We supply sprayers to growers and spraying contractors whose plots are too wet, steep or small for a tractor.
They ask for an agricultural spraying drone that a small crew can take round several farms in a day.

1. Carry 20 litres (20 kg) of liquid and spray at least 10 litres a minute. Droplets from 50 to 300 microns, adjustable in flight.
2. Weigh no more than 32 kg with its battery and an empty tank.
3. Hover with a full tank for 0.12 hours (about 7 minutes) on one charge.
4. Use our fleet's battery: 14 cells, 52.2 V, 13 Ah, 300 A peak, 6 kg. Its body is 210 x 126 mm in plan and 270 mm high. The connector faces down under an overhang on one long side, with a notch beside it for retention. It must change without tools.
5. Work from a pad 3.4 m square, and pack into 2.5 x 1.0 m on a pickup. Packing takes no tools, and the drone must not start unless it is properly opened and secured.
6. The filler must be no higher than 0.95 m, for pouring from a can.
7. Survive a 3 g landing with a full tank, one side first.
8. Report the liquid left, see the ground and obstacles ahead and behind, give the pilot a forward view, and hold its rows by satellite.
9. Live with pesticide, fertiliser, dust and rain, and a daily hose-down. Liquid spilled in filling must stay out of the electronics.
10. We expect to sell 20,000 a year, at a middle price.

The maker has a general factory for metal and plastic parts, with casting, moulding, presswork, machining, tube work, rubber, painting and circuit assembly. Composite parts, motors, sensors and standard hardware can be bought.

The designer's answer:

**Lifting 20 litres from a small pad**

1. **Weight.** The brief allows 32 + 20 = 52 kg. My pieces add up to an estimated 37.6 kg with wiring, so I size for 57.6 kg: 57.6 x 9.81 / 4 = 141 N for each of four rotors.

2. **Four rotors of 1,372 mm.** Six equal rotors in a ring could be 3.4 / 3 = 1.13 m across. That gives 6.0 m2 of disc against my 5.9 m2, for two more arms, locks, motors and controllers. Four 1.7 m rotors would fill the pad, but they need arms of 0.84 m, and with blades folded they pack to 2 x (0.56 + 0.81) = 2.74 m, which is too long. The rotor centres form a rectangle of 1,430 x 1,680 mm, so neighbours clear each other by at least 58 mm.

3. **Direct drive.** A gearbox would allow a smaller motor, but adds a wearing part in dust and mist.
   - Ideal hover power is 141^1.5 / sqrt(2 x 1.2 x 1.48) = 890 W a rotor. At an assumed figure of merit of 0.65, the shaft needs 1.37 kW.
   - The bought outrunner gives 9 N m rated and 18 N m peak, and 18 N m at 2,100 rpm is 4.0 kW. Torque follows power to the two-thirds, so hover takes 18 x (1.37 / 3.96)^0.67 = 8.9 N m. That uses the whole rating; with the liquid about 78 mm ahead of the middle, the front pair needs 9.2, just over it. At the brief's 52 kg it would need 9.2 x 52 / 57.6 = 8.3, which a thrust test must confirm, as the figure of merit is assumed.
   - Two 6002 bearings carry the 15 mm shaft. The lower one takes the lift, and the upper one floats on a wave spring.

4. **Folding nylon blades.** Each blade is PA6-GF30, up to 12 mm thick, and moulded in two shots because a solid section that thick cools slowly and voids. It turns on a 14 mm sleeve between forged 6061 clamps. Its pull is about 4 kN at 2,100 rpm: 4,000 / (14 x 12) = 24 MPa in the eye. A disc spring presses PTFE washers on the root, and their friction holds a folded blade.

**Arms that fold past each other and lock without play**

5. **Arm tube.** At the controller's 77 A limit a rotor lifts about 260 N. Less the arm's own 40 N, that is 220 x 0.74 = 163 N m at the root, and I take 170. The bought carbon tube is 45 mm outside and 42 inside. At the mouth of its sleeve it sees 151 N m / 2,160 mm3 = 70 MPa.

6. **Lock.** A threaded collar would hold, but it is slow and its tightness depends on the crew. I use a hinge pin on one side of a round butt face and an over-centre lever on the other.
   - The lever's two hooks roll over rollers and draw 4 kN, for about 90 N at the grip. An eccentric catch pin sets this.
   - Pin and catch together press the face shut with 8 kN. At 26 mm radius that resists 210 N m, against 170. The face's edge starts to lift earlier, at 8 x (26^2 + 21^2) / (4 x 26) = 86 N m, against 78 at a front arm in hover, so wear of the face has to be tested, and the hooks' pull raised if it frets.
   - A safety catch clicks over the lever. A detector sees a flag on the lever only when it is shut, and this permits starting.

7. **Canted hinges.** The front arms lie 60 mm lower than the rear ones. A rear controller hangs 63 mm below its arm's axis and a front arm's sleeve stands 26 mm above its own, so level-folding arms would collide. I cant the hinges by 9 degrees: front arms sink as they fold, and rear arms rise. The front arm folds first. Cable and hose pass through the hinge's 41 mm opening.

**A frame around a tank and a battery that both lift out**

8. **Frame.** A carbon monocoque would be light, but slow to lay up at this volume and price. Four extruded 6061 tubes of 30 x 40 mm join four A380 corner castings, which also carry the hinges. The tubes' floor is 4.5 mm thick, because the rivet nuts pull there.

9. **Landing.** The liquid lies about 78 mm ahead of the middle, and brings the loaded mass some 27 mm ahead. With all of 3 g on one hoop, the front foot takes 57.6 x 9.81 x 3 x 327 / 507 = 1.1 kN. The hoop's knee stands 116 mm off the foot: 128 N m / 614 mm3 = 208 MPa in 25 x 1.5 mm tube. 6061-T6 yields at about 240. But the knee is a bend, and its outer wall thins by up to 12.5 / 62.5, a fifth, which this sum leaves out.

10. **Tank and weighing.** The blown HDPE tank rests by four feet on load cells of 30 kg, so its weight tells the liquid left. An optical gauge confirms empty. In a one-sided 3 g landing a front cell could see 23.3 x 3 x 0.68 = 48 kg, and a stop under each cell takes the excess.

11. **Battery.** The pack drops through a collar 60 mm deep, which takes the side loads. The socket's contacts float. A moulded latch clicks into the pack's notch, and a thumb frees it.

**Droplets that don't depend on pressure**

12. **Spinning discs.** With pressure nozzles, less flow means less pressure and coarser drops. A disc sets droplet size by its speed. The 82 mm toothed disc at 12,000 rpm has a rim speed of 52 m/s. Flinging 3 litres a minute takes 0.05 x 52^2 = 135 W, or 0.11 N m, which is the motor's rating. At the brief's 2.5 litres a minute it takes 0.09.

13. **Pumps.** Two impeller pumps of 6 litres a minute hang under the tank. A shaft seal would wear in pesticide, so magnets drive each impeller through a closed PPS can. The coupling holds 0.3 N m, against the motor's peak of 0.15.

**Power, signals and sight**

14. **Supply.** The tail's power board feeds the rear arms, and sends two feeds through the side tubes to the nose's cable board for the front arms. Controllers sit under the arm tubes beside the motors, which keeps the phase leads short and puts their fins in the downwash. Of the two 12 V converters, the second stands by for the flight computer.

15. **Sensors.** All are bought: a radar on the nose and one on the rear crossbar, a stereo pair, a tilting camera, and two satellite antennas on the rear corners.

**How it is made at 20,000 a year**

- Die-cast A380, machined only where a face, seat or hole needs it: corners, frames, leg fixings, arm roots, motor clamps, bases and bells, controller cases.
- Sawn and drilled extrusion: frame tubes. Bent tube: hoops.
- Pressed sheet: radar bridge and antenna lids in 5052, lock levers in 420 stainless.
- Moulded: ASA covers and pods, PA6-GF30 stalks and brackets, acetal catches and discs.
- Blown: the tank, from a parison whose wall is programmed. Its feet and outlet flange are welded on, so no screw passes its wall.
- Rubber is pressed, and foam is cut on steel-rule dies.

**Assembly and service**

1. Set rivet nuts in the tubes, and screw the tubes to the corners.
2. Screw on the finished landing gear.
3. Fit frames, boards, computer, battery guide, socket and load cells, then lay the looms.
4. Build each arm with its motor, stalk and controller, then pin it on and fit its lock.
5. Lower in the tank with its pumps and meter; join hoses and plugs.
6. Fit radar and covers, then rotors, battery and latch.

In service the suction filter unscrews from below and drains the tank.

**Check against the brief**

1. 20 litres: the tank holds them, with 27 to the brim, but carrying them is missed until the drone is lighter, as the front motors need 9.2 N m of a rated 9. Flow: to be tested; the pumps and the meter are laid out for 12 litres a minute. Droplets: to be tested.
2. 32 kg: missed, at an estimated 37.6 kg. Made and bought parts together must lose 5.6 kg, plus what the sealed boards and the hoops' new heels add, and the strength be worked out again; carbon blades may be needed, at a higher price.
3. Hover: missed. At 87% drive efficiency, 4 x 1.37 / 0.87 = 6.3 kW empties 679 Wh in 6.5 minutes. At 52 kg it would be 7.5, only 0.3 minutes over and on assumed efficiencies, with the pack run flat, so the lighter drone must still be timed in a hover, and lose more weight if it falls short.
4. Battery: met. The collar clears its 210 x 126 mm body by at least 0.3 mm a side, the flight computer holds the current under 280 A, against 300, and the latch needs only a thumb.
5. Pad: met, 2.80 x 3.05 m. Packed: met, about 2.2 x 0.75 m, with catches, levers and clips that work by hand. Start interlock: to be tested.
6. Filler: met, 0.82 m to the cap's top.
7. Landing: to be tested. Without its new heel, the hoop sees 208 MPa as straight tube; the stress in its bent knee must be worked out before release, and the wall thickened if it yields.
8. Sensing: provided; its accuracy is to be tested.
9. Chemicals and washing: missed. The nose and tail boards have open plugs, and only drained covers shield them. Both boards must be potted, and they, the front radar and the stereo pair's cable must get sealed plugs, which adds weight. The room for these plugs, and a tub that holds the potting over the frames' windows, have to be worked out, and the whole drone then tested. Spill in filling: not shown. Only the nose roof's back wall and a foam strip between it and the front tube bar its way to the nose, and water must be poured over the filler to prove it.
10. Volume: suits the tooling. Price: not costed, which must be done before release.

Trade-offs that are still open. The first must be cured, the second's cure and the third must be proved, and the buyer must be asked whether the last two will do:
- With the front arms folded, the empty drone has an estimated 6.5 degrees in hand against tipping back. Without battery and tank it tips, so the crew then folds one side at a time. Each hoop must get a low heel behind its rear leg, so that it stands either way on sloping ground; the leg itself can't move back, because the front atomizers fold past close behind it. The heel's length has to be worked out, together with the hoop's stress, as the front feet then take more.
- From an even parison the tank may blow as thin as 0.5 mm at its thinnest, so I have the parison's wall programmed, thicker where it stretches most. The thinnest place must still be measured and proved in the landing test, because a split would spill pesticide.
- Blade flutter is estimated to start above 2,800 rpm, and must be proved by spinning.
- If the first 12 V converter fails, the rear radar, spotlights, weighing and arm detectors go with it.
- There is no stop button on the drone. The remote stops the motors, and the battery's switch cuts all power.

The model below still lacks the heels, draws the tank's wall an even 3 mm thick, and has the open boards and plugs and the full weight. Heels, the hoops' knees, boards, plugs, the costing and the proof of the tank's wall hold up its release, and so does the weight, because it overloads the front motors.

design.py (build123d, millimetres) builds the pieces and their assembly, and ends with product, the parts list, where each made piece names the folder of its shop programs. Its other words: bodies: what moves as one, the first standing still; joins: how the copies of a body hold; joints: a tree, each at 0 in the pose drawn; stops: copies that meet at the end of a range; springs: their two ends; order: each copy with the way it comes from, and how far; show: about six seconds of the product at work; limbs: a latch, tab or flap that bends as part of its piece; carries: the load of its use; yearly: how many are made in a year; spec: the ratings, loads, sizes and flows of such a product; drives: what moves each axis; tools: tool points with their payload; balances: it walks, flies, swims or balances; harnesses: wires and cables with their ends, holds and runs, cut to length. Part 1 of 5:

FILE: design.py
"""Folding crop-spraying quadcopter: 20 litres, four 54 inch rotors, four disc atomizers."""
from collections import namedtuple
from functools import cache
from math import acos, atan2, copysign, cos, degrees, radians, sin, sqrt, tan

from build123d import *


def polar(r, angle, about=(0, 0)):
    return about[0] + r * cos(radians(angle)), about[1] + r * sin(radians(angle))


def circle_of(r, count, first=0, about=(0, 0)):
    return [polar(r, first + k * 360 / count, about) for k in range(count)]


def grid(xs, ys):
    return [(x, y) for x in xs for y in ys]


def both(v):
    return v, -v


def rect(x0, x1, y0, y1):
    return [(x0, y0), (x1, y0), (x1, y1), (x0, y1)]


def centred(length, width, x=0, y=0):
    return rect(x - length / 2, x + length / 2, y - width / 2, y + width / 2)


def symmetric(points):
    """Places, or an outline, from their half at +x."""
    return [*points, *((-x, y) for x, y in reversed(points))]


def toward(points, side, end):
    """Places that are given outward from the aircraft's middle, in one of its quarters."""
    return [(side * x, end * y) for x, y in points]


# ---------------------------------------------------------------- layout: nose toward -y, the aircraft's left toward +x
CENTRE = [(0, 0)]
LEFT, RIGHT, FRONT, REAR = 1, -1, -1, 1
ARMS = {1: (RIGHT, FRONT), 2: (LEFT, FRONT), 3: (LEFT, REAR), 4: (RIGHT, REAR)}  # 1 and 3 turn counter-clockwise
ROTOR_X, ROTOR_Y, ROTOR_D = 715, 840, 1372
ROTOR_ANGLE = {1: 44, 2: 123, 3: 180, 4: 53}
ARM_Z = {FRONT: 550, REAR: 610}
ARM_LENGTH, ARM_ANGLE = 740, 47  # from the butt face to the rotor; from the x axis
ROOT_X, ROOT_Y = polar(-ARM_LENGTH, ARM_ANGLE, (ROTOR_X, ROTOR_Y))
PITCH = {3: 0.5, 4: 0.7, 5: 0.8, 6: 1, 8: 1.25, 10: 1.5, 12: 1.75}
CLEAR = {3: 3.4, 4: 4.5, 5: 5.5, 6: 6.6, 12: 12.5}
CORED = {4: 3, 5: 3.9, 6: 4.7}  # cast leads of tapped holes
LEAD_IN, RIDGE_DRAFT = 0.6, 0.6
RUBBER_SQUEEZED, FOAM_SQUEEZED = 0.85, 0.67  # what is left of a flat seal's thickness
BOARD_T, BOARD_R, BOARD_SCREW_HOLE = 1.6, 3, 3.2

# ---------------------------------------------------------------- frame tubes; heights of frame pieces count from their arm's axis
BEAM_W, BEAM_H, BEAM_WALL, BEAM_ROOF, BEAM_FLOOR, BEAM_R = 30, 40, 1.5, 2, 4.5, 3  # the floor bears 1.9 kN at a rivet nut
BEAM_ROOM = symmetric([(9.5, BEAM_FLOOR - BEAM_H / 2), (BEAM_W / 2 - BEAM_WALL, 2 * BEAM_WALL - BEAM_H / 2), (BEAM_W / 2 - BEAM_WALL, BEAM_H / 2 - BEAM_ROOF)])
SLOPE, SIDE_X, SIDE_Z, SIDE_HALF, SIDE_MITRE = 9, 168, 575, 215, 30  # the side tubes climb toward the tail; their ends slant to let the looms rise
SIDE_SCREWS, SIDE_PORTS, PORT_SIZE = (-202, -182, -162, 162, 182, 202), (-14, 154), (20, 10)
SIDE_REST = (216, 224)  # the corner pushes here with 4 kN, under both walls; its three screws share the pull
DROP_PORT, DROP_HOLE = 16, 16  # lets out the spray cable on the right, and drains the left tube
SIDE_GRIP = 7.5  # from the tube down to its screws' heads
CROSS_Y, CROSS_Z, CROSS_HALF, CROSS_SCREWS = 212, -5, 145, (-133, -90, 90, 133)
RIVET_NUT = {6: (9, 13, 1.5, 14, 7.5), 4: (6, 9, 1, 8, 3.5)}  # hole, head, its height; shank and plain neck as set
CROSS_SEAT = CROSS_Z - BEAM_H / 2 - RIVET_NUT[6][2]

# ---------------------------------------------------------------- corner castings and fold hinges: u along the arm, v toward the pin, w along the pin
CORNER = [(190, 144), (190, 196), (230, 248), (151, 322), (130, 322), (82, 262), (82, 190), (146, 190), (146, 144)]
CORNER_ROOM = [(190, 130), CORNER[1], (229, 246.7), (148.5, 322), (60, 322), (60, 190), (146, 190), (146, 130)]  # leaves the hinge a wall of 5.5
CORNER_UNDER, CORNER_FLOOR, CORNER_TOP, CORNER_WALL, CORNER_SEAT_D = -38, -33, 33, 3.8, 15
CORNER_FALLS = [((0, 222), (0, -6)), ((150, 0), (-8.5, 0))]  # where the walls start to fall toward the tubes, and how steeply
SPINE, SPINE_T, SPINE_TOP = [(82.4, 231.8), (214, 231.8)], 7, {FRONT: -6, REAR: 0}  # leads the arm's 170 N m to the cross tube, under the loom
WEB, WEB_T, WEB_POSTS = [(187, 195), (187, 233), (208, 264.5)], 5.6, [((187.6, 232.4), 8.6), ((206.4, 260.2), 8), ((189.2, 204.5), 7.6)]  # and this leads it to the side tube
INNER_WEB, SEAT_RIB_T = [(148.2, 191), (148.2, 232)], 4.6
CANT, FOLD = {FRONT: -9, REAR: 9}, {FRONT: 138, REAR: 141}  # front arms sink and rear arms rise as they fold
WALL_U, BUTT_D, BUTT_BORE, STOCK = -26, 53, 41, 0.5
PIN_V, PIN_D, PIN_PLAY, PIN_HEAD = 36, 10, 0.05, (15, 3)
LUG_W, GAP_W, GAP_V, GAP_U, GAP_R = 22.6, 15.1, 22.2, -14, 4.2
HINGE_LUG = [(WALL_U, 25, 47, 14.2, LUG_W), (4, 26, 46, 14.75, 22), (10, 32, 40, 14.9, 21.8)]  # u, v from and to, w from and to
LEVER_LUG = [(WALL_U, -45.4, -24, 1.8, 8), (-7, -45, -24.4, 2.3, 7.6), (-0.5, -39, -24.5, 2.4, 7.5)]
WAVE_WASHER = (10.5, 18, 0, 0.8)  # at their working height, one on each bush: they take up the end play
KNUCKLE_D, KNUCKLE_W, BUSH = 22, 13.3, (12, 10, 18, 1)  # bush: outside, length, flange, its thickness
SLEEVE_D, SLEEVE_LENGTH, SLEEVE_FLOOR, GLUE_GAP, RIVET_U, RIVET_D = 52, 84, 6, 0.1, 50, 4
PIVOT, LOCK_PIN_D, LOCK_PIN_HEAD = (-11, -35), 6, (9, 1.5)  # pivot and catch bear 4 kN
CATCH, CATCH_W, CATCH_D, CATCH_END_D, CATCH_THROW, CATCH_PLAY, CATCH_KEY = (14, -36.5), 8, 10, 8, 0.5, 0.14, 4.1
ROLLER_D, ROLLER_W = 13, (8.1, 11.1)  # the hooks roll home: 90 N at the lever's tip draws 4 kN
E_CLIPS, RING_W, PIN_END_W = {5: (11, 0.7), 7: (14, 0.9), 8: (16, 1)}, 11.2, 13.8  # by groove: outside, thickness
LEVER_T, LEVER_R, LEVER_BACK, LEVER_INSIDE, LEVER_HEEL, LEVER_TIP, LEVER_LIFT = 2.5, 3.75, -55, 8.3, -6, 96, 28
LEVER_WEB, CHEEK_FOOT = LEVER_BACK + LEVER_T, LEVER_BACK + 7.5
CATCH_LUG = [(4, -22), (4, LEVER_WEB + 0.1), (24, LEVER_WEB + 0.1), (48, -22)]
HOOK_U = CATCH[0] + ROLLER_D / 2
FLAG_U, FLAG_FOOT, FLAG_W = (22, 30), -30.5, 27  # bent out from each hook's tip, for the detector
CHEEK = [(LEVER_TIP, CHEEK_FOOT, 0), (92, -44.5, 3), (46, -42, 10), (FLAG_U[1], FLAG_FOOT - 1, 0), (FLAG_U[0], FLAG_FOOT - 1, 0), (HOOK_U, -33.5, 2), (HOOK_U, -43.6, 3),
         (6, -43.6, 3), (6, -28.5, 2), (-18, -28.5, 5), (-18, CHEEK_FOOT, 5), (LEVER_HEEL, CHEEK_FOOT, 1.1)]  # u, v, radius
LEVER_STOP, TONGUE_W = (-23, -51), 4  # the lifted lever's tongue meets this pad
TONGUE_U = PIVOT[0] + (LEVER_STOP[0] - PIVOT[0] - (LEVER_BACK - PIVOT[1]) * sin(radians(LEVER_LIFT))) / cos(radians(LEVER_LIFT))
SPRING_R, SPRING_WIRE, SPRING_PITCH, SPRING_COILS, SPRING_FREE = 4, 0.8, 0.85, 3, -55  # fitting winds it up
SPRING_LEGS = [(25, 10.6), (-55, 18.2)]  # heading and length: to the corner, to the lever
SPRING_WRAP = 360 * SPRING_COILS + 180 - SPRING_LEGS[0][0] + SPRING_LEGS[1][0]
SPRING_RISE = SPRING_PITCH * SPRING_WRAP / 360
SAFETY_SEAT, SAFETY_SCREWS, SAFETY_W, SAFETY_FOOT, SAFETY_LEAF, SAFETY_BARB, SAFETY_BEND = -32, (67, 78), 12, 3, 2, 2.4, 8
SAFETY_U = LEVER_TIP + 0.4
CLIP_U, CLIP_W, CLIP_T, CLIP_PLAY, CLIP_SCREWS, FIN_T = {FRONT: 123, REAR: 126}, 36, 4, 0.4, grid((52, 64), [0]), 7.5
CLIP_MOUTH, CLIP_LIP = [(-12.2, 17.1), (-40, 33.6), (-40, -33.6), (-12.2, -17.1)], [(-14.2, 17.4), (-23.2, 22.8), (-20.7, 26.1), (-10.9, 20.7)]
JAW_ROOT, JAW_SPREAD = (20.3, 10.5), 8.5
DETECTOR_AT, DETECTOR_TIP, DETECTOR_LENGTH, DETECTOR_PITCH = (-24.5, 22.5), FLAG_U[0] - 0.5, 57, 1  # M8 x 1, IEC 60947-5-2
DETECTOR_SEAT = WALL_U + 6
DETECTOR_SHOULDER = DETECTOR_SEAT - DETECTOR_TIP
HOSE_PORT, HOSE_D, GROMMET_HOLE, AERIAL_AT, AERIAL_STUD = (134, 245), 8, 12, (138, 292), 10
LID, LID_T, LID_SCREWS, RTK_AT = [(142, 226), (210, 226), (226, 248), (154, 315), (142, 315)], 3, [(213, 247), (154, 302)], (178, 264)

# ---------------------------------------------------------------- front and rear frames, with what they carry
TRAY_HALF, TRAY_FROM, TRAY_TO, TRAY_T, TRAY_RIM, TALL_BOSS, LOW_BOSS = 122, 236, {FRONT: 458, REAR: 414}, 2, 6, 10, 7
TRAY_CHEEK, CHEEK_RAMP = 15, (256, 298)  # the cheeks carry the overhang, and start low for the cables
TRAY_SCREWS = symmetric([(108, 247), (110, 288)])
ARM_TIE, FEED_TIE, TIE_SLOT, TIE_BAR = (86, 281), (76, 252), (6, 3), 6
TRAY_WINDOW = centred(84, 50, 0, 285)
BOARD_HALF, BOARD_FROM, BOARD_TO, FEED_X, OUTLET_X = 93, 340, {FRONT: 440, REAR: 410}, 25, 62
LEADS_Y, LEAD_HOLE = 386, 4.3
BOARD_SCREWS = {end: grid(both(BOARD_HALF - 6), (BOARD_FROM + 6, BOARD_TO[end] - 6)) + [(0, BOARD_FROM + 6)] for end in (FRONT, REAR)}
BOARD_SCREWS[FRONT] += [(-12, BOARD_TO[FRONT] - 6)]  # steadies the edge that carries the converters, beside the radar's socket
BOARD_LEDGE = {FRONT: 14, REAR: 10}  # what the window leaves of the tray under the board's far edge
BELLY_SCREWS = {FRONT: symmetric([(80, 320), (96, 408)]), REAR: symmetric([(80, 326), (103, 366)])}
POSTS = {FRONT: grid(both(111.5), (340, 380)), REAR: grid(both(110), (336, 392))}
STEREO_SCREWS, COMPUTER_SCREWS, COMPUTER_Y = grid(both(60), [449]), grid(both(58), (362, 408)), 385
BRIDGE_T, BRIDGE_HALF, BRIDGE_FOOT, BRIDGE_TOP, BRIDGE_LEG = 2.5, 101, 118, 608, (-390, -330)
BRIDGE_DECK, BRIDGE_PORT = [(80, -446), (92, -400), (92, -296)], 50
STANDOFF = 80

# ---------------------------------------------------------------- covers: facets as (point, outward normal)
COVER_WALL, COVER_BLEND, WELL_D = 2.2, 10, 9
LAP, LAP_PLAY = 2.5, 0.15  # each roof's skirt laps over its belly
SEAM, ROOF, BELLY = {FRONT: 584, REAR: 646}, {FRONT: 634, REAR: 680}, {FRONT: 440, REAR: 545}
NOSE_FRONT, NOSE_CHEEK, NOSE_FLANK = (0, -500, SEAM[FRONT]), (86, -500, SEAM[FRONT]), (152, -472, SEAM[FRONT])
TAIL_BACK, TAIL_CHEEK, TAIL_FLANK = (0, 446, SEAM[REAR]), (106, 446, SEAM[REAR]), (140, 400, SEAM[REAR])
ROOF_FACETS = {
    FRONT: [(NOSE_FRONT, (0, -12, 1)), (NOSE_CHEEK, (5, -12, 1)), (NOSE_FLANK, (18, -4, 1)), ((0, -499, 593), (0, -5, 9)), ((118, -410, ROOF[FRONT]), (9, -2, 10)),
            ((0, 0, ROOF[FRONT]), (0, 0, 1)), ((0, -215, SEAM[FRONT]), (0, 20, 2)), ((0, 0, 550), (0, 0, -1))],
    REAR: [(TAIL_BACK, (0, 12, 3)), (TAIL_CHEEK, (9, 9, 3)), (TAIL_FLANK, (20, 0, 3)), ((0, 0, ROOF[REAR]), (0, 0, 1)),
           ((0, 236, SEAM[REAR]), (0, -20, 1)), ((0, 0, 620), (0, 0, -1))]}
BELLY_FACETS = {
    FRONT: [(NOSE_FRONT, (0, -12, -3.5)), (NOSE_CHEEK, (5, -12, -3.8)), (NOSE_FLANK, (18, -4, -5)), ((158, -346, SEAM[FRONT]), (12, 11, -1)),
            ((0, -240, 512), (0, 12, -5)), ((0, 0, BELLY[FRONT]), (0, 0, -1)), ((0, 0, 610), (0, 0, 1))],
    REAR: [(TAIL_BACK, (0, 12, -3)), (TAIL_CHEEK, (9, 9, -3)), (TAIL_FLANK, (20, 0, -3)), ((0, 0, BELLY[REAR]), (0, 0, -1)),
           ((0, 262, 570), (0, -12, -5)), ((0, 0, 670), (0, 0, 1))]}
BELLY_STEP, BELLY_STEP_Z = symmetric([(260, 100), (260, 433), (158, 325), (116, 325), (100, 305)]), -44  # cut away round the corners and trays
ROOF_SCREWS = {FRONT: symmetric([(68, 436), (80, 308)]), REAR: POSTS[REAR]}
EYE_AT, EYE_SIZE, EYE_TURN = (116, -480), (54, 30), 23
LAMP_AT, LAMP_D = (92, 460), 20
CAMERA_Y, CAMERA_DROP, CAMERA_SCREWS, CAMERA_PORT = -385, 32, grid(both(28), [0]), 14
RADAR_D, RADAR_Y, RADAR_TOP, RADAR_SCREWS = 120, -352, 785, circle_of(45, 4, 45)
RADAR_SEAL, SPLASH_STRIP = (RADAR_D - 2.5, RADAR_D + 14, 0, 3), (250, 20, 10)  # foam under the roof: round the radar, and along the front tube
DRAINS, DRAIN_SIZE = {FRONT: grid(both(55), [355]), REAR: symmetric(grid((60, 68, 76), [385]))}, (4, 16)
TAIL_GRIP, TAIL_GRIP_TOP = rect(68, 94, 408, 460), 561  # a finger's recess in each side of the tail's lower edge
TAIL_PANEL, TAIL_PANEL_DEPTH = symmetric([(56, 7), (66, 60)]), 2

# ---------------------------------------------------------------- battery
BATTERY_SIZE, BATTERY_Y, BATTERY_Z = (210, 126), 122, (465, 735)
GUIDE_WALL, GUIDE_DEPTH, GUIDE_PLAY, GUIDE_FLANGE = 3, 60, 0.3, 3.5
GUIDE_SCREWS, SOCKET_SCREWS, SOCKET_SIZE, SOCKET_TOP, SOCKET_ENGAGED = both(114), both(52), (84, 26), 700, 16
GUIDE_Z = ARM_Z[REAR] + CROSS_Z + BEAM_H / 2 + RIVET_NUT[4][2] + GUIDE_FLANGE
SOCKET_FLOAT, CONTACTS, CONTACT_DEPTH = 3, range(-32, 33, 8), 14  # its contacts follow the pack's blades, so that only the guide takes side loads
BATTERY_BACK = BATTERY_Y + BATTERY_SIZE[1] / 2
LATCH_X, LATCH_SCREWS, LATCH_FOOT, LATCH_LEAF, LATCH_GAP, LATCH_BEND = (73, 95), (78, 90), 4, 2.9, 1, 5
LATCH_HOOK, LATCH_BITE, LATCH_RAMP, LATCH_TOP = 60, 4, 12, 100  # heights count from the guide

# ---------------------------------------------------------------- tank: outlines of (place, place, radius); a hollow corner's radius is negative
TANK_WALL, TANK_BLEND, TANK_DRAFT, TANK_FLOOR, TANK_SHOULDER, TANK_TOP, TANK_BACK = 3, 16, 1.1, 305, 630, 762, -11
TANK_FRONT_VIEW = [(76, TANK_FLOOR, 24), (136, 350, 30), (144, TANK_SHOULDER, -8), (197, TANK_SHOULDER, 18), (192, TANK_TOP, 30)]
TANK_SIDE_VIEW = [(-33, 295, 0), (TANK_BACK, 352, 30), (TANK_BACK, 462, -40), (40, 600, -30), (108, 655, 24), (104, 724, 40), (86, 775, 0),
                  (-160, 775, 0), (-177, 724, 40), (-182, 660, 200), (-177, 358, 30), (-153, 295, 0)]
TANK_BAY, BAY_BLEND = [(122, 50, 10), (138, 130, 0)], 6
FILLER_AT, FILLER_D, FILLER_TOP, FILLER_PITCH = (104, -66), 112, 812, 8
THREAD_Z, THREAD_ARCS, LUG_ARCS = 800, [(10, 160), (190, 160)], [(34 + 90 * k, 22) for k in range(4)]  # start and sweep
NECK_BEAD = [(-1, -1.8), (2.5, -0.75), (2.5, 0.75), (-1, 1.8)]  # out from the neck, up
CAP_LUG, CAP_WINDOW = [(0.4, -3.2), (4.4, -3.8), (4.4, 0), (0.4, 0)], [(0, -1.55), (3.4, -0.53), (3.7, 30), (-0.3, 30)]
CAP_D, CAP_HEIGHT, CAP_WALL, CAP_RIBS, CAP_SEAL = 133, 26, 2.5, 12, 3
VENT_STEM, VENT_HOLES = 3, circle_of(5, 4)
BASKET_Z, BASKET_RIM, BASKET_DEPTH, CAP_SEAL_RING = FILLER_TOP + FOAM_SQUEEZED * CAP_SEAL, 2, 70, (FILLER_D - 7.5, FILLER_D - 0.5)
CELLS = {FRONT: -132, REAR: 36}  # load points along the side tubes
CELL_SCREWS, CELL_HEIGHT, CELL_BUTTON, SHIM_D, SHIM_TOP, FOOT_D = (44, 60), 14, (12, 21), 18, 24, 24
FOOT_CUP, CELL_STOP = 8.5, 0.4  # a cell bends 0.3 at its rating, and then meets the tube
STUD_HEIGHT, METER_Z, METER_SCREWS, MODULE_Z, MODULE_SCREWS = 12, 372, both(56), 430, both(72)
MODULE_SIZE, MODULE_WALL, MODULE_BOARD, MODULE_BOARD_Z, MODULE_TOP = (126, 58), 2.4, (116, 48), 6, 18
MODULE_POSTS, MODULE_SOCKET_HEIGHT = grid(both(52), both(18)), 17
MODULE_SOCKETS, MODULE_PORT = {"J1": (0, 13), "J2": (-36, -13), "J3": (36, -13), "J4": (-12, -13), "J5": (12, -13)}, 15.3  # for sealed M8 sockets, IEC 61076-2-104

# ---------------------------------------------------------------- pumps: lengths count outward from the aircraft's middle
PUMP_Y, PUMP_Z, PUMP_WALL = -92, 261, 2.5
OUTLET_D, OUTLET_FLANGE, OUTLET_SCREWS, OUTLET_HEIGHT, OUTLET_SPIGOT, OUTLET_SEAL = 25, (50, 84), grid(both(12.7), both(34)), 11, 8, (27, 2.5)
SUMP_D, SUMP_BORE, SUMP_END, GLAND = 35, OUTLET_SEAL[0] + 0.4, -30, (OUTLET_SEAL[0] + 4, 3.4)
INSERT = (5, 8)  # heat-set, M4
GAUGE_AT, GAUGE_LOBE, GAUGE_HOLE, GAUGE_THREAD, GAUGE_SEAL = (-39, 41), 10, 11, 22, (10, 16, 0, 1.5)  # from the outlet; its prism stands free above the tank's floor
FILTER_THREAD, FILTER_PITCH, FILTER_GRIP, FILTER_D, FILTER_SEAL = 24, 1.5, 14, 20.6, (24, 31, 0, 1.5)
EYE_D, VOLUTE_D, VOLUTE_FROM, PUMP_FACE = 16, 43, 19, 34
PUMP_FLANGE, PUMP_SCREWS, PUMP_SEAL = 57, grid(both(22), both(24.5)), (48, 2)
SPOUT_AT, SPOUT_D, SPOUT_BORE, SPOUT_LENGTH, COUPLING_THREAD, COUPLING_END, PUMP_HOSE_D = (24.6, -13.5), 16, 6.5, 43, 20, 22, 10
CAN_BORE, CAN_END, SPINDLE, SPINDLE_HEAD, SPINDLE_END = 24, 57, (4, 32), 2, 59.8
IMPELLER_D, IMPELLER_VANES, IMPELLER_HUB, MAGNET_FROM, MAGNET_LENGTH = 38, 6, 9, 39, 13
INNER_MAGNET_D, OUTER_MAGNET, CUP_D, CUP_FLOOR, CUP_END = 22, (29, 37), 41, 63, 71
CARRIER_END, PUMP_MOTOR, PUMP_END, SMALL_MOTOR_SCREWS, SMALL_SHAFT = 76, (42, 48), 138, grid([0], both(12.5)), 5
CUP_SCREW, CUP_SCREW_Z, PUMP_VENTS, PUMP_VENT_W, PUMP_GLAND = (3, 4), 68, 6, 16, (14, 5)  # gland: its mouth from the axis, and from the motor's back

# ---------------------------------------------------------------- landing gear: corners of the left hoop's centre line
HOOP_D, HOOP_WALL, HOOP_BEND, LEG_AT = 25, 1.5, 50, (170, 263)
PAD_D, PAD_LENGTH, PAD_Y, FOOT_X = 35, 56, (-207, 300), 238  # the rear pads stand behind the centre of mass, also with the front arms folded back
HOOP = [(223, -322, 175), (FOOT_X, -278, PAD_D / 2), (FOOT_X, -160, PAD_D / 2), (235, -82, 62), (235, 173, 62), (FOOT_X, 251, PAD_D / 2), (FOOT_X, 385, PAD_D / 2), (227, 360, 195)]
FIXING_FLANGE, FIXING_T, FIXING_D, FIXING_LENGTH, FIXING_STOP, FIXING_BOLT, FIXING_SCREW_R = 58, 7, 33, 62, 9, 42, 23
CROSSBAR_D, CROSSBAR_Z, CROSSBAR_GAP = 20, 248, 16
TEE_WALL, TEE_LEG, TEE_ARM, TEE_SPLIT, TEE_WEB, TEE_SCREWS = 3, 34, 50, 0.4, 4, [(28, 19), (28, -19), (-21, 0)]
TEE_PLATE = [(-28, -7), (-10, -28), (34, -26), (46, -8), (46, 8), (34, 26), (-8, 30), (-28, 7)]
REAR_RADAR_D, REAR_RADAR_Z, REAR_RADAR_X, REAR_RADAR_SCREWS = 114, 170, (-65, 84, 122), circle_of(26, 3, 90)
HANGER_T, HANGER_D, HANGER_HUB = 5, 28, 26

# ---------------------------------------------------------------- arm end: x outward from the rotor's axis, z up from the tube's
TUBE_D, TUBE_BORE, TUBE_END, TUBE_PORT = 45, 42, 32, 24
CLAMP_SIZE, CLAMP_BORE, CLAMP_TOP, CLAMP_WALL, CLAMP_PIP = (56, 76), TUBE_D + 2 * GLUE_GAP, 26, 3, (21, 5)
MOTOR_SCREWS, ROD_SCREWS, POD_SCREW_Z, POD_SEAT = grid(both(20), both(30)), grid([0], both(30.5)), 10, 37
POD_ROWS = [(-67, 24, 0), (-58, 126, 3), (-46, 147, 5), (6, 149, 5), (22, 139, 2), (38, 116, 0)]  # height, diameter, shift outward
POD_WALL, POD_SEAM = 2, 0.1

# ---------------------------------------------------------------- motor, inside
BASE_D, BASE_RIM, BASE_WALL, HUB_D, HUB_TOP, HUB_WAIST, VENT_D, LEAD_AT = 110, 37, 2.5, 41, 72, 29, 15, (-36, 21)
LEAD_D, MOTOR_GROMMET = 16.4, (16, 12.6)
BEARING, BEARING_Z, SPACER = (15, 32, 9), (33, 63), (15.1, 20)  # 6002
SEAT_R, FLOAT_R = (BEARING[1] - 0.02) / 2, (BEARING[1] + 0.02) / 2  # N7 below, where the lift is taken; H7 above
BEARING_SPRING = (27.5, 31.6, 0, 1.5)  # at its working height, under the floating ring
STATOR_D, STATOR_Z, STATOR_SLOTS, MAGNETS, RING_D, RING_BORE, RING_Z = 100, (41, 74), 36, 42, 112, 107, (39, 78)
FAN_D, FAN_VANES, FAN_TOP, FAN_COVER_T, FAN_COVER_BORE, FAN_SCREWS = 128, 20, 85.5, 1.2, 50, circle_of(52, 4, 45)  # the screws stand over the bell's spigot
SHAFT_HEAD, SHAFT_Z, PRESS = 19, (33.6, 91, 97.5), 0.03

# ---------------------------------------------------------------- rotor; blade rows of (x from its bolt, chord, leading edge, pitch, thickness, edge thickness)
BLADE_BOLT_R, BLADE_Z, BLADE_ROOT_D, BLADE_ROOT_T, BLADE_RISE, BLADE_CAMBER = 42, 106, 44, 12, 45, 0.035
BLADE_LENGTH = ROTOR_D / 2 - BLADE_BOLT_R  # moulded with the rise that thrust gives it
BLADE_ROWS = [(22, 40, 20, 0, 11.6, 8), (45, 44, 21, 4, 11.8, 5), (85, 66, 27, 12, 12, 2), (135, 92, 35, 15, 11, 1.2), (195, 100, 37, 14, 10, 1),
              (285, 93, 34, 11, 9, 1), (400, 77, 28, 9, 7.2, 1), (520, 58, 21, 7, 5, 0.9), (605, 43, 13, 6, 3.2, 0.9), (BLADE_LENGTH, 28, 2, 6, 2, 0.9)]
AEROFOIL = [(0, 0), (0.03, 0.62), (0.1, 0.94), (0.2, 1), (0.35, 0.8), (0.55, 0.41), (0.78, 0.09), (1, 0)]  # along the chord, share of the thickness
SPAR_ROWS = [(0.08, 0.92), (0.06, 0.8), (0.04, 0.62), (0.03, 0.56), (0.03, 0.52), (0.03, 0.49), (0.05, 0.41), (0.08, 0.32), (0.1, 0.3), (0.1, 0.3)]  # its share of the chord
SPAR_SHARE, SPAR_EDGE, SPAR_RIM, SPAR_PIP, SPAR_LENGTH = 0.45, 1.4, 3, 3.2, 490  # of the thickness: the blade is too thick for one shot
BLADE_WASHER, BLADE_BOLT_HOLE, BLADE_SLEEVE, BLADE_EYE, BLADE_TRAIL = (32, 0.4), 8.2, (14, 14), 14.2, {FRONT: 110, REAR: 0}  # 4 kN at 2100 rpm: 24 MPa in the eye
BLADE_SPRING = (28, 0.8, 1.2)  # disc spring DIN 2093 C 28: outside, thickness, working height
YOKE = [(16, -23), (59, -16), (59, 16), (16, 23)]
YOKE_T, YOKE_PAD, YOKE_SCREWS, FORGE_STOCK = 4.5, (38, 42), grid(both(11), both(14)), 1
YOKE_GAP = (BLADE_ROOT_T + BLADE_SPRING[2]) / 2 + BLADE_WASHER[1]
YOKE_Z = BLADE_Z - YOKE_GAP - YOKE_T

# ---------------------------------------------------------------- speed controller, under the tube
ESC = rect(-232, -62, -38, 38)
ESC_R, ESC_WALL, ESC_FINS_Z, ESC_UNDER, ESC_RIM, ESC_GASKET, ESC_TOP = 8, 2, -63, -55, -38, 2, -23
ESC_FINS, ESC_FIN_X = [9.5 * k for k in range(-3, 4)], (-188, -74)
STRAP_X, STRAP_Y, STRAP_W, STRAP_T, STRAP_EAR, STRAP_GAP, GASKET_STOP = (-220, -84), 31, 13, 2.5, 4, 0.2, 7.4
ESC_BOARD_X, ESC_BOARD, ESC_BOARD_Z, ESC_BOARD_SCREWS = -152, (124, 66), -50, grid(both(57), both(ESC_FINS[-1]))
LENS_X, LENS_SIZE = -205, (18, 26)
SUPPLY_X, SUPPLY_Y, PHASE_X, PHASE_Y, TERMINAL_HOLE = -4, both(7), 37, (14, 0, -14), 4.3  # five M4 terminals on the board
FET_X, THERMAL_PAD, PAD_SQUEEZED = (PHASE_X - 12.5, PHASE_X + 12.5), (12, 40, 2), 1.5
CHIMNEY_X, CHIMNEY_D, CHIMNEY_BORE, CHIMNEY_TOP, CHIMNEY_GAP = -194, 22, 17, -16, 2  # stands above the tube's floor, which drains round it
POWER_WIRE, COMMAND_CABLE, DISC_CABLE, VALVE_CABLE, SEAL_GRIP = 5.3, 3.2, 5.2, 3.5, 0.95  # each has a hole of its own, so much narrower
CABLE_PORTS = {"plus": ((2, 3.7), POWER_WIRE), "minus": ((2, -3.7), POWER_WIRE), "command": ((-4.5, 0), COMMAND_CABLE)}
LEAD_PORTS = {"U": (18, POWER_WIRE), "V": (9, POWER_WIRE), "W": (0, POWER_WIRE), "valve": (-12, VALVE_CABLE), "disc": (-19, DISC_CABLE)}
ESC_NOTCH, LEAD_PORT_Z = 48, -30.8
ESC_SOCKETS = {"command": (CHIMNEY_X - ESC_BOARD_X + CABLE_PORTS["command"][0][0], 0), "disc": (-7, -27), "valve": (-26, -21)}

# ---------------------------------------------------------------- spray stalk
ROD_ROWS, ROD_WALL, ROD_FLANGE, ROD_FOOT = [(-CLAMP_TOP, 28), (-92, 29.5), (-150, 42.5), (-246, 45)], 2.4, 3.5, 18  # height, diameter
HEAD_FLANGE, HEAD_SCREWS, HEAD_D, HEAD_FLOOR, HEAD_END = 61, circle_of(26.3, 4, 45), 48, -298, -320
ROD_WIRE_SLOT, ROD_HOSE_SLOT = centred(13, 18, 0, -56), centred(13, 44, 0, -112)
VALVE_Z, VALVE_D, VALVE_FACE, VALVE_BACK, VALVE_SCREW_R, VALVE_TURN = -168, 20, 27, 23, 17.5, 55  # the screws stand clear of both hoses
FEED_Z, FEED_R, FEED_BORE, FEED_END, FEED_THREAD_END = -308, 10, 4.2, -322, 13.5  # the spout ends 3 mm over the disc, inside its ribs
HEAD_VENT_D, HEAD_VENT_Z, HEAD_VENTS = 9, (-268, -288), 6  # the downwash cools the motor, and the cup drains
SPINNER_MOTOR = (36, 50)
DISC_D, DISC_Z, DISC_RIBS, COMB_D, COMB_Z, COMB_TEETH, DISC_T, DISC_HUB, SHAFT_FLAT = 68, -327, 24, 82, -332, 36, 2, -319, 2


# ---------------------------------------------------------------- features
CUT, KEEP = Mode.SUBTRACT, Mode.INTERSECT
FACING_X = Plane.YZ  # sketch in y, z; height along +x
FACING_Y = Plane.ZX  # sketch in z, x; height along +y


def inset(points, d):
    """The polygon whose sides lie d further in."""
    way = copysign(1, sum(a[0] * b[1] - b[0] * a[1] for a, b in zip(points, points[1:] + points[:1])))
    moved = []
    for a, b, c in zip(points[-1:] + points[:-1], points, points[1:] + points[:1]):
        m, n = (Vector(p[1] - q[1], q[0] - p[0]).normalized() * way for p, q in ((a, b), (b, c)))
        corner = Vector(b) + (m + n) * (d / (1 + m.dot(n)))
        moved.append((corner.X, corner.Y))
    return moved


def outline(points, r=0, on=Plane.XY):
    with BuildSketch(on) as sketch:
        Polygon(*points, align=None)
        if r:
            fillet(sketch.vertices(), r)
    return sketch.sketch


def disc(d, at=(0, 0), on=Plane.XY):
    with BuildSketch(on) as sketch:
        with Locations(at):
            Circle(d / 2)
    return sketch.sketch


def pad(points, z0, z1, r=0, draft=0, mode=Mode.ADD, on=Plane.XY):
    """A polygon with corners of radius r, extruded from z0 to z1; with draft it narrows toward z1."""
    base = outline(points, r, on.offset(z0))
    if draft:
        lean = abs(z1 - z0) * tan(radians(draft))
        loft([base, outline(inset(points, lean), r and max(r - lean, 0.3), on.offset(z1))], ruled=True, mode=mode)
    else:
        extrude(base, z1 - z0, dir=on.z_dir, mode=mode)


def pocket(points, z0, z1, r=0, draft=0, on=Plane.XY):
    pad(points, z0, z1, r, draft, CUT, on)


def boss(places, d, z0, z1, draft=0, mode=Mode.ADD, on=Plane.XY):
    """Round bosses, d across at z0; with draft they narrow toward z1."""
    tip = d / 2 - abs(z1 - z0) * tan(radians(draft))
    with Locations(*(on.location * Pos(x, y, (z0 + z1) / 2) for x, y in places)):
        if draft:
            Cone(*((d / 2, tip) if z1 > z0 else (tip, d / 2)), abs(z1 - z0), mode=mode)
        else:
            Cylinder(d / 2, abs(z1 - z0), mode=mode)


def bore(places, d, z0, z1, draft=0, on=Plane.XY):
    boss(places, d, z0, z1, draft, CUT, on)


def turned(profile, mode=Mode.ADD, on=Plane.XY):
    """A profile of (radius, height), revolved about the plane's normal."""
    revolve(outline(profile, 0, Plane(on.origin, on.x_dir, -on.y_dir)), Axis(on.origin, on.z_dir), mode=mode)


def ribs(lines, width, z0, z1, draft=1, mode=Mode.ADD, on=Plane.XY):
    """Straight ribs, each from one point to another, standing on z0."""
    lean, made = abs(z1 - z0) * tan(radians(draft)), []
    for a, b in lines:
        side = Vector(a[1] - b[1], b[0] - a[0]).normalized() * (width / 2)
        foot = [(p.X, p.Y) for p in (Vector(a) - side, Vector(b) - side, Vector(b) + side, Vector(a) + side)]
        made.append(Solid.make_loft([on * Wire.make_polygon([(x, y, z) for x, y in inset(foot, d)]) for z, d in ((z0, 0), (z1, lean))], True))
    add(made, mode=mode)


def ridge(at, normal, across):
    """Drafts a face both ways from a parting that crosses it; it keeps its height at at + across and at - across."""
    for way in (1, -1):
        side = Vector(across) * way
        split(bisect_by=Plane(Vector(at) + side, z_dir=Vector(normal) + side.normalized() * tan(radians(RIDGE_DRAFT))), keep=Keep.BOTTOM)


def faceted(facets, depth, blend):
    """A body, symmetric in x, within its facets (point, outward normal) moved in by depth, its edges blended."""
    with BuildPart() as body:
        Box(2000, 2000, 2000)
        for (x, y, z), (i, j, k) in facets:
            for side in (1, -1) if i else (1,):
                split(bisect_by=Plane((side * x, y, z), z_dir=(side * i, j, k)).offset(-depth), keep=Keep.BOTTOM)
        fillet(body.edges(), blend - depth)
    return body.part


def lofted(rows, r, on=Plane.XY):
    """A lug through rectangles: rows of (height, x from and to, y from and to)."""
    loft([outline(rect(*row[1:]), r, on.offset(row[0])) for row in rows], ruled=True)


def rounded_outline(corners, on=Plane.XY):
    """An outline whose corners are (x, y, radius)."""
    with BuildSketch(on) as sketch:
        Polygon(*(corner[:2] for corner in corners), align=None)
        for x, y, r in corners:
            if r:
                fillet(sketch.vertices().sort_by_distance((x, y, 0))[0], r)
    return sketch.sketch


def drafted_both_ways(corners, half, on=Plane.XY):
    """An outline of (x, y, radius) that is widest at the parting, and runs so far to each side of it."""
    narrow = [(*at, corner[2]) for at, corner in zip(inset([corner[:2] for corner in corners], half * tan(radians(RIDGE_DRAFT))), corners)]
    for way in (1, -1):
        loft([rounded_outline(corners, on), rounded_outline(narrow, on.offset(way * half))], ruled=True)


Drilling = namedtuple("Drilling", "kind at along d depth pitch", defaults=[None])
TAP_RUNOUT = 2  # pitches of drilled hole past the tap


def drilled(places, d, z0, z1, on=Plane.XY, kind="drill"):
    return [Drilling(kind, on.from_local_coords((x, y, z0)), on.z_dir * copysign(1, z1 - z0), d, abs(z1 - z0)) for x, y in places]


def tapped(places, d, z0, z1, on=Plane.XY, pitch=None):
    return [hole._replace(pitch=pitch or PITCH[d]) for hole in drilled(places, d, z0, z1, on, "tap")]


def reamed(places, d, z0, z1, on=Plane.XY):
    return drilled(places, d, z0, z1, on, "ream")


def drill(holes):
    """Cuts the holes; a tapped one ends in the hole of its tap drill."""
    add([Solid.make_cylinder(h.d / 2, h.depth, Plane(h.at, z_dir=h.along)) for h in holes], mode=CUT)
    pilots = [Solid.make_cylinder((h.d - h.pitch) / 2, h.depth + TAP_RUNOUT * h.pitch, Plane(h.at, z_dir=h.along)) for h in holes if h.kind == "tap"]
    if pilots:
        add(pilots, mode=CUT)


def other_hand(piece, about=Plane.YZ):
    with BuildPart() as mirrored:
        mirror(piece, about)
    return mirrored.part


def ring(inside, outside, z0, z1):
    with BuildPart() as plain:
        turned(rect(inside / 2, outside / 2, z0, z1))
    return plain.part


# ---------------------------------------------------------------- frame
def beam(half, on):
    pad(centred(BEAM_W, BEAM_H), -half, half, BEAM_R, on=on)
    pocket(BEAM_ROOM, -half, half, BEAM_R - BEAM_WALL, on=on)


BATTERY_NUTS = GUIDE_SCREWS + SOCKET_SCREWS + LATCH_SCREWS
CELL_NUTS = [CELLS[end] + along for end in (FRONT, REAR) for along in CELL_SCREWS]
SIDE_TUBE_HOLES = (drilled(grid([0], SIDE_SCREWS), RIVET_NUT[6][0], -BEAM_H / 2, 9 - BEAM_H / 2)
                   + drilled([(0, DROP_PORT)], DROP_HOLE, -BEAM_H / 2, 12 - BEAM_H / 2) + drilled(grid([0], CELL_NUTS), RIVET_NUT[4][0], BEAM_H / 2, BEAM_H / 2 - 6))
CROSS_TUBE_HOLES = {FRONT: drilled(grid(CROSS_SCREWS, [0]), RIVET_NUT[6][0], -BEAM_H / 2, 9 - BEAM_H / 2)}
CROSS_TUBE_HOLES[REAR] = CROSS_TUBE_HOLES[FRONT] + drilled(grid(BATTERY_NUTS, [0]), RIVET_NUT[4][0], BEAM_H / 2, BEAM_H / 2 - 6)


def make_side_tube():
    """Carries two load cells, whose leads enter by the slots, and the cables between tail and nose."""
    with BuildPart() as tube:
        beam(SIDE_HALF + BEAM_H, Plane.XZ)
        for end in (FRONT, REAR):
            split(bisect_by=Plane((0, end * SIDE_HALF, 0), z_dir=(0, end, tan(radians(SIDE_MITRE)))), keep=Keep.BOTTOM)
        with BuildSketch():
            with Locations(*grid([0], SIDE_PORTS)):
                SlotOverall(*PORT_SIZE, rotation=90)
        extrude(amount=BEAM_H, mode=CUT)
        drill(SIDE_TUBE_HOLES)
    return tube.part


def cross_tube(end):
    with BuildPart() as tube:
        beam(CROSS_HALF, FACING_X)
        drill(CROSS_TUBE_HOLES[end])
    return tube.part


def make_front_tube():
    return cross_tube(FRONT)


def make_rear_tube():
    return cross_tube(REAR)


def side_plane(side, drop=0):
    """The middle of a side tube."""
    return Plane((side * SIDE_X, 0, SIDE_Z - drop), (1, 0, 0), (0, -sin(radians(SLOPE)), cos(radians(SLOPE))))


def hinge_plane(side, end, z=0):
    """The butt face's middle, with x = u, y = v, z = w."""
    c, s = polar(1, ARM_ANGLE)
    u, v = Vector(side * c, end * s, 0), Vector(side * s, -end * c, tan(radians(CANT[end])))
    return Plane((side * ROOT_X, end * ROOT_Y, z), u, u.cross(v))


def butt_plane(side, end, z=0):
    """Sketch in v, w; height along u."""
    hinge = hinge_plane(side, end, z)
    return Plane(hinge.origin, hinge.y_dir, hinge.x_dir)


def corner_place(side, end, z=0):
    """A corner's own axes: from the butt face, x along the arm and z up."""
    hinge = hinge_plane(side, end, z)
    return Plane(hinge.origin, hinge.x_dir, (0, 0, 1)).location


def clip_plane(side, end, z=0):
    """On the folded arm's axis: x toward the body, z away from the corner's fin."""
    folded = Plane(hinge_plane(side, end, z).location * Pos(0, PIN_V) * Rot(0, 0, FOLD[end]) * Pos(CLIP_U[end], -PIN_V))
    return Plane(folded.origin, folded.y_dir, folded.x_dir * end)


def detector_place(side, end):
    return DETECTOR_AT[0], copysign(DETECTOR_AT[1], hinge_plane(side, end).z_dir.Z)


def leg_line(side, end):
    """Where a leg's axis meets the corner's underside, and the way down it."""
    top, (x, y, z) = Vector(side * LEG_AT[0], end * LEG_AT[1], ARM_Z[end] + CORNER_UNDER), HOOP[0 if end == FRONT else -1]
    return top, (Vector(side * x, y, z) - top).normalized()


def fixing_screws(side, end):
    top, down = leg_line(side, end)
    return circle_of(FIXING_SCREW_R, 3, degrees(atan2(down.Y, down.X)) + 60, (top.X, top.Y))


def corner_holes(side, end):
    hinge, floor = hinge_plane(side, end), (CORNER_UNDER, CORNER_FLOOR + 5)
    holes = reamed([(0, PIN_V)], PIN_D, LUG_W, -LUG_W - 5, hinge) + reamed([PIVOT], LOCK_PIN_D, CATCH_W, -CATCH_W - 4, hinge)
    holes += tapped([detector_place(side, end)], 8, DETECTOR_SEAT, WALL_U - 8, butt_plane(side, end), DETECTOR_PITCH)
    holes += drilled([(0, y) for y in SIDE_SCREWS if y * end > 0], CLEAR[6], -BEAM_H / 2 - 20, 3 - BEAM_H / 2, side_plane(side, ARM_Z[end]))
    holes += drilled([(x, end * CROSS_Y) for x in CROSS_SCREWS if x * side > 0], CLEAR[6], *floor)
    holes += drilled(fixing_screws(side, end) + toward(TRAY_SCREWS[:2], side, end), CLEAR[5], *floor)
    holes += drilled(toward([HOSE_PORT], side, end), GROMMET_HOLE, *floor)
    holes += tapped(CLIP_SCREWS, 4, 0, -FIN_T - 1, clip_plane(side, end))
    if end == FRONT:
        return holes + tapped(toward([AERIAL_AT], side, end), 12, CORNER_UNDER, CORNER_UNDER + AERIAL_STUD + 4)  # passes an SMA plug
    return holes + drilled(toward([AERIAL_AT], side, end), GROMMET_HOLE, *floor) + tapped(toward(LID_SCREWS, side, end), 4, CORNER_TOP, CORNER_TOP - 10)

@cache
def corner_casting(end):
    """Left corner as cast: a ribbed tub for both tubes' ends, with the hinge on its slanting wall."""
    butt, seat = butt_plane(LEFT, end), side_plane(LEFT, ARM_Z[end]).offset(-BEAM_H / 2 - RIVET_NUT[6][2])
    heads, clip = seat.offset(RIVET_NUT[6][2] - SIDE_GRIP), clip_plane(LEFT, end)
    places = [tuple(heads.from_local_coords((0, y, 0)))[:2] for y in SIDE_SCREWS if y * end > 0]
    with BuildPart() as casting:
        pad(toward(CORNER, LEFT, end), CORNER_UNDER, CORNER_TOP, 5, 1)
        pocket(inset(toward(CORNER_ROOM, LEFT, end), CORNER_WALL), CORNER_TOP, CORNER_FLOOR, 3, 1.2)
        ribs([toward(SPINE, LEFT, end)], SPINE_T, CORNER_FLOOR, SPINE_TOP[end])
        ribs([toward(WEB[k:k + 2], LEFT, end) for k in (0, 1)], WEB_T, CORNER_FLOOR, CORNER_TOP - 1, 0.8)
        for at, d in WEB_POSTS:
            boss(toward([at], LEFT, end), d, CORNER_FLOOR, CORNER_TOP - 1, 0.8)
        bore(toward([WEB_POSTS[0][0]], LEFT, end), 5, CORNER_UNDER, CORNER_UNDER + 14, 3)  # cores the crossing
        ribs([toward(INNER_WEB, LEFT, end)], SEAT_RIB_T, CORNER_FLOOR, SPINE_TOP[end] - 1)
        for (x, y), (i, j) in CORNER_FALLS:
            split(bisect_by=Plane((x, end * y, CORNER_TOP), z_dir=(i, end * j, 10)), keep=Keep.BOTTOM)
        with BuildPart():  # seats of the side tube
            boss(places, CORNER_SEAT_D + 7, CORNER_FLOOR - 1, 0, 2)
            first, second, third = sorted(abs(y) for _, y in places)
            ribs([grid((INNER_WEB[0][0], WEB[0][0]), [end * y]) for y in (first - 5.2, (first + second) / 2, (second + third) / 2)], SEAT_RIB_T + 2, CORNER_FLOOR - 1, -10, 2)
            split(bisect_by=seat, keep=Keep.BOTTOM)
        with BuildPart():  # the rest under its end
            under = seat.offset(RIVET_NUT[6][2])
            near, far = (under.from_local_coords((0, end * y, 0)).Y for y in SIDE_REST)
            pad(rect(INNER_WEB[0][0], WEB[0][0], near, far), CORNER_FLOOR - 1, -10, 0, 2)
            split(bisect_by=under, keep=Keep.BOTTOM)
        with BuildPart(mode=CUT):  # cored from below for the screws' heads
            boss(places, CORNER_SEAT_D, CORNER_UNDER, 0, 3)
            split(bisect_by=heads, keep=Keep.BOTTOM)
        boss(grid(CROSS_SCREWS[2:], [end * CROSS_Y]), CORNER_SEAT_D, CORNER_FLOOR, CROSS_SEAT, 5)
        ribs([grid([x], (end * INNER_WEB[0][1] + end, end * SPINE[0][1])) for x in CROSS_SCREWS[2:]], SPINE_T, CORNER_FLOOR, CROSS_SEAT, 3)
        bore(grid(CROSS_SCREWS[2:], [end * CROSS_Y]), CLEAR[6] - 0.4, CROSS_SEAT, CORNER_UNDER, 2.8)
        with BuildPart():  # the fin that carries the arm's clip
            tip, foot = (clip.from_local_coords((x, 0, -2.3)) for x in (CLIP_SCREWS[0][0] - 6, (WEB[0][0] + 1 - clip.origin.X) / clip.x_dir.X))
            ribs([((tip.X, tip.Y), (foot.X, foot.Y))], FIN_T, CORNER_UNDER, tip.Z + 7, 0.7)
            split(bisect_by=clip, keep=Keep.BOTTOM)
        if end == FRONT:
            boss(toward([AERIAL_AT], LEFT, end), 20, CORNER_FLOOR, CORNER_UNDER + AERIAL_STUD, 5)
            bore(toward([AERIAL_AT], LEFT, end), 9.8, CORNER_UNDER + AERIAL_STUD, CORNER_UNDER, 3)
        else:
            boss(LID_SCREWS, 9.8, CORNER_FLOOR, CORNER_TOP, 0.8)
            ribs([(at, polar(10.8, ARM_ANGLE, at)) for at in LID_SCREWS], 4.6, CORNER_FLOOR, CORNER_TOP - 3)
        boss(CENTRE, BUTT_D + 1, WALL_U, STOCK, 1.2, on=butt)
        for lug, way in grid((HINGE_LUG, LEVER_LUG), (1, -1)):
            lofted([(u, v0, v1, way * w0, way * w1) for u, v0, v1, w0, w1 in lug], 1, butt)
        boss([detector_place(LEFT, end)], 13.6, WALL_U, DETECTOR_SEAT, 3, on=butt)
        boss([(LEVER_STOP[1], 0)], 7, WALL_U, LEVER_STOP[0], 3, on=butt)
        bore(CENTRE, BUTT_BORE, STOCK, WALL_U - 7, 3.5, butt)
    return casting.part


@cache
def corner(end):
    butt = butt_plane(LEFT, end)
    with BuildPart() as machined:
        add(corner_casting(end))
        bore(CENTRE, BUTT_D + 2, 0, 1, on=butt)
        pocket(rect(GAP_V, 60, -GAP_W, GAP_W), GAP_U, 12, GAP_R, on=butt)
        drill(corner_holes(LEFT, end))
    with BuildPart() as aligned:
        add(corner_place(LEFT, end).inverse() * machined.part)
    return aligned.part


def make_corner_front_left():
    return corner(FRONT)


def make_corner_front_right():
    return other_hand(corner(FRONT), Plane.XZ)


def make_corner_rear_left():
    return corner(REAR)


def make_corner_rear_right():
    return other_hand(corner(REAR), Plane.XZ)


def make_corner_lid():
    """Closes a rear corner and carries a positioning antenna; turned over for the other side."""
    with BuildPart() as lid:
        pad(LID, 0, LID_T, 4)
        bore(LID_SCREWS, CLEAR[4], 0, LID_T)
        bore([RTK_AT], CLEAR[12], 0, LID_T)
    return lid.part


def tray_bosses(end):
    """Places, thread and height of a frame tray's bosses."""
    groups = [(TRAY_SCREWS, 5, LOW_BOSS), (BOARD_SCREWS[end], 3, TALL_BOSS), (BELLY_SCREWS[end], 4, LOW_BOSS), (POSTS[end], 4, TALL_BOSS)]
    if end == FRONT:
        groups += [(STEREO_SCREWS, 4, TALL_BOSS), (COMPUTER_SCREWS, 4, LOW_BOSS)]
    return [(toward(places, LEFT, end), thread, height) for places, thread, height in groups]


def tray_holes(end):
    return [hole for places, thread, height in tray_bosses(end) for hole in tapped(places, thread, height, -2)]


@cache
def tray_casting(end):
    plan = toward(rect(-TRAY_HALF, TRAY_HALF, TRAY_FROM, TRAY_TO[end]), LEFT, end)
    with BuildPart() as tray:
        pad(plan, 0, TRAY_RIM, 20, 2)
        pocket(inset(plan, TRAY_T), TRAY_RIM, TRAY_T, 18, 5)
        ribs([toward([(x, TRAY_FROM + 1), (x, TRAY_TO[end] - 1)], LEFT, end) for x in both(47)], 2.6, TRAY_T, TRAY_RIM - 0.5, 5)
        with BuildPart():
            ribs([toward([(x, CHEEK_RAMP[0]), (x, TRAY_TO[end] - 20)], LEFT, end) for x in both(TRAY_HALF - 1.9)], 3.2, TRAY_T, TRAY_CHEEK, 2)
            split(bisect_by=Plane((0, end * CHEEK_RAMP[0], TRAY_RIM - 0.5), z_dir=(0, end * (TRAY_RIM - TRAY_CHEEK), CHEEK_RAMP[1] - CHEEK_RAMP[0])), keep=Keep.BOTTOM)
        for places, thread, height in tray_bosses(end):
            boss(places, thread + 5.5, TRAY_T, height, 3)
        pocket(toward(TRAY_WINDOW, LEFT, end), TRAY_T, 0, 10, 6)
        pocket(toward(rect(-38, 38, BOARD_FROM + 18, BOARD_TO[end] - BOARD_LEDGE[end]), LEFT, end), TRAY_T, 0, 10, 6)
        for x, y in symmetric([ARM_TIE, FEED_TIE]):  # a bar between two slots for each cable tie
            for off in both((TIE_BAR + TIE_SLOT[1]) / 2):
                pocket(centred(*TIE_SLOT, x, end * y + off), TRAY_T, 0, 1, 6)
    return tray.part


def frame_tray(end):
    with BuildPart() as tray:
        add(tray_casting(end))
        drill(tray_holes(end))
    return tray.part


def make_front_frame():
    return frame_tray(FRONT)


def make_rear_frame():
    return frame_tray(REAR)


BRIDGE_HEIGHT = BRIDGE_TOP - (ARM_Z[FRONT] + CORNER_FLOOR + TALL_BOSS)
BRIDGE_RADAR_HOLES = [(x, RADAR_Y + y) for x, y in RADAR_SCREWS]
CLINCH_HOLE = 5.4


def make_radar_bridge():
    """A hat over the cable board: carries the radar and the nose's roof."""
    t, leg = BRIDGE_T, BRIDGE_HALF
    half = [(leg, 0, 2 * t), (leg, t - BRIDGE_HEIGHT, t), (BRIDGE_FOOT, t - BRIDGE_HEIGHT, 0), (BRIDGE_FOOT, -BRIDGE_HEIGHT, 0), (leg - t, -BRIDGE_HEIGHT, 2 * t), (leg - t, -t, t)]
    with BuildPart() as bridge:
        extrude(rounded_outline(half[::-1] + [(-x, z, r) for x, z, r in half], Plane.XZ.offset(-BRIDGE_LEG[1])), BRIDGE_LEG[1] - BRIDGE_LEG[0])
        pad(symmetric(BRIDGE_DECK), -t, 0, 5)
        bore(BRIDGE_RADAR_HOLES + toward(POSTS[FRONT], LEFT, FRONT), CLEAR[4], 0, -BRIDGE_HEIGHT)
        bore(toward(ROOF_SCREWS[FRONT], LEFT, FRONT), CLINCH_HOLE, 0, -t)
        bore([(0, RADAR_Y)], BRIDGE_PORT, 0, -t)
    return bridge.part


def make_battery_guide():
    """A collar that the battery drops through, and whose rim it rests on."""
    mouth = inset(centred(*BATTERY_SIZE, 0, BATTERY_Y), -GUIDE_PLAY - GUIDE_DEPTH * tan(radians(0.7)))
    front = mouth[0][1] - GUIDE_WALL - 0.5
    with BuildPart() as guide:
        pad(rect(-GUIDE_SCREWS[0] - 9, GUIDE_SCREWS[0] + 9, front, CROSS_Y + BEAM_W / 2), 0, -GUIDE_FLANGE, 10, 2)
        pad(inset(mouth, -GUIDE_WALL), 0, -GUIDE_DEPTH, 14, 0.7)
        ribs([((x, mouth[2][1] + 1), (x, CROSS_Y - BEAM_W / 2)) for x in range(-72, 73, 36)], 2.6, -GUIDE_FLANGE, -BEAM_H, 0.5)  # bear on the rear tube
        pocket(mouth, 0, -GUIDE_DEPTH, 11, 0.7)
        bore(grid(BATTERY_NUTS, [CROSS_Y]), CLEAR[4], 0, -GUIDE_FLANGE)
    return guide.part


LATCH_FACE = BATTERY_BACK + LATCH_GAP
LATCH_HOLES = drilled(grid(LATCH_SCREWS, [CROSS_Y]), CLEAR[4], LATCH_FOOT, -2)


@cache
def battery_latch_moulding():
    back, tip, toe = LATCH_FACE + LATCH_LEAF, BATTERY_BACK - LATCH_BITE, CROSS_Y + 12
    side = [(LATCH_FACE, 0, 4), (toe, 0, 0), (toe, LATCH_FOOT, 1), (back, LATCH_FOOT, 2), (back, LATCH_HOOK + 0.5, 0), (back - 2.5, LATCH_HOOK + 4, 0), (back - 0.5, LATCH_HOOK + LATCH_RAMP, 0), (back + 6, LATCH_TOP, 1),
            (LATCH_FACE + 6, LATCH_TOP, 1), (LATCH_FACE - 0.5, LATCH_HOOK + LATCH_RAMP, 0), (tip, LATCH_HOOK + 1, 0), (tip, LATCH_HOOK - 0.5, 0), (LATCH_FACE, LATCH_HOOK + 0.3, 0.6)]
    with BuildPart() as latch:
        drafted_both_ways(side, (LATCH_X[1] - LATCH_X[0]) / 2, FACING_X.offset(sum(LATCH_X) / 2))
    return latch.part


def make_battery_latch():
    """The pack's edge pushes it aside, and it clicks into the pack's notch; a thumb frees it."""
    with BuildPart() as latch:
        add(battery_latch_moulding())
        drill(LATCH_HOLES)
    return latch.part


# ---------------------------------------------------------------- covers
ROOF_SEAT = {FRONT: BRIDGE_TOP, REAR: ARM_Z[REAR] + CORNER_FLOOR + TALL_BOSS + STANDOFF}


@cache
def roof_body(end, depth=0):
    return faceted(ROOF_FACETS[end], depth, COVER_BLEND)


@cache
def belly_body(end, depth=0):
    return faceted(BELLY_FACETS[end], depth, COVER_BLEND)


def wells(places, seat, mouth, depth, mode=Mode.ADD, on=Plane.XY):
    """Screw wells that open from their seat toward the outside; depth is 0 for their outer face and a wall for the inner one."""
    boss(places, WELL_D + 2 * (COVER_WALL - depth), seat + copysign(depth, mouth - seat), mouth, -1.5, mode, on)


def roof_room(end, depth):
    with BuildPart() as room:
        add(roof_body(end, depth))
        wells(toward(ROOF_SCREWS[end], LEFT, end), ROOF_SEAT[end], ROOF[end] + 1, COVER_WALL - depth, CUT)
        if end == REAR:
            pocket(inset(TAIL_PANEL, -depth), -TAIL_PANEL_DEPTH - depth, 1, 3 + depth, -30, Plane(TAIL_BACK, (-1, 0, 0), ROOF_FACETS[REAR][0][1]))
    return room.part


def belly_room(end, depth):
    with BuildPart() as room:
        add(belly_body(end, depth))
        wells(toward(BELLY_SCREWS[end], LEFT, end), ARM_Z[end] + CORNER_FLOOR, BELLY[end] - 1, COVER_WALL - depth, CUT)
        for side in (LEFT, RIGHT) if end == REAR else ():
            pocket(inset(toward(TAIL_GRIP, side, end), -depth), TAIL_GRIP_TOP + depth, BELLY[end] - 1, 3 + depth, -3)
    return room.part
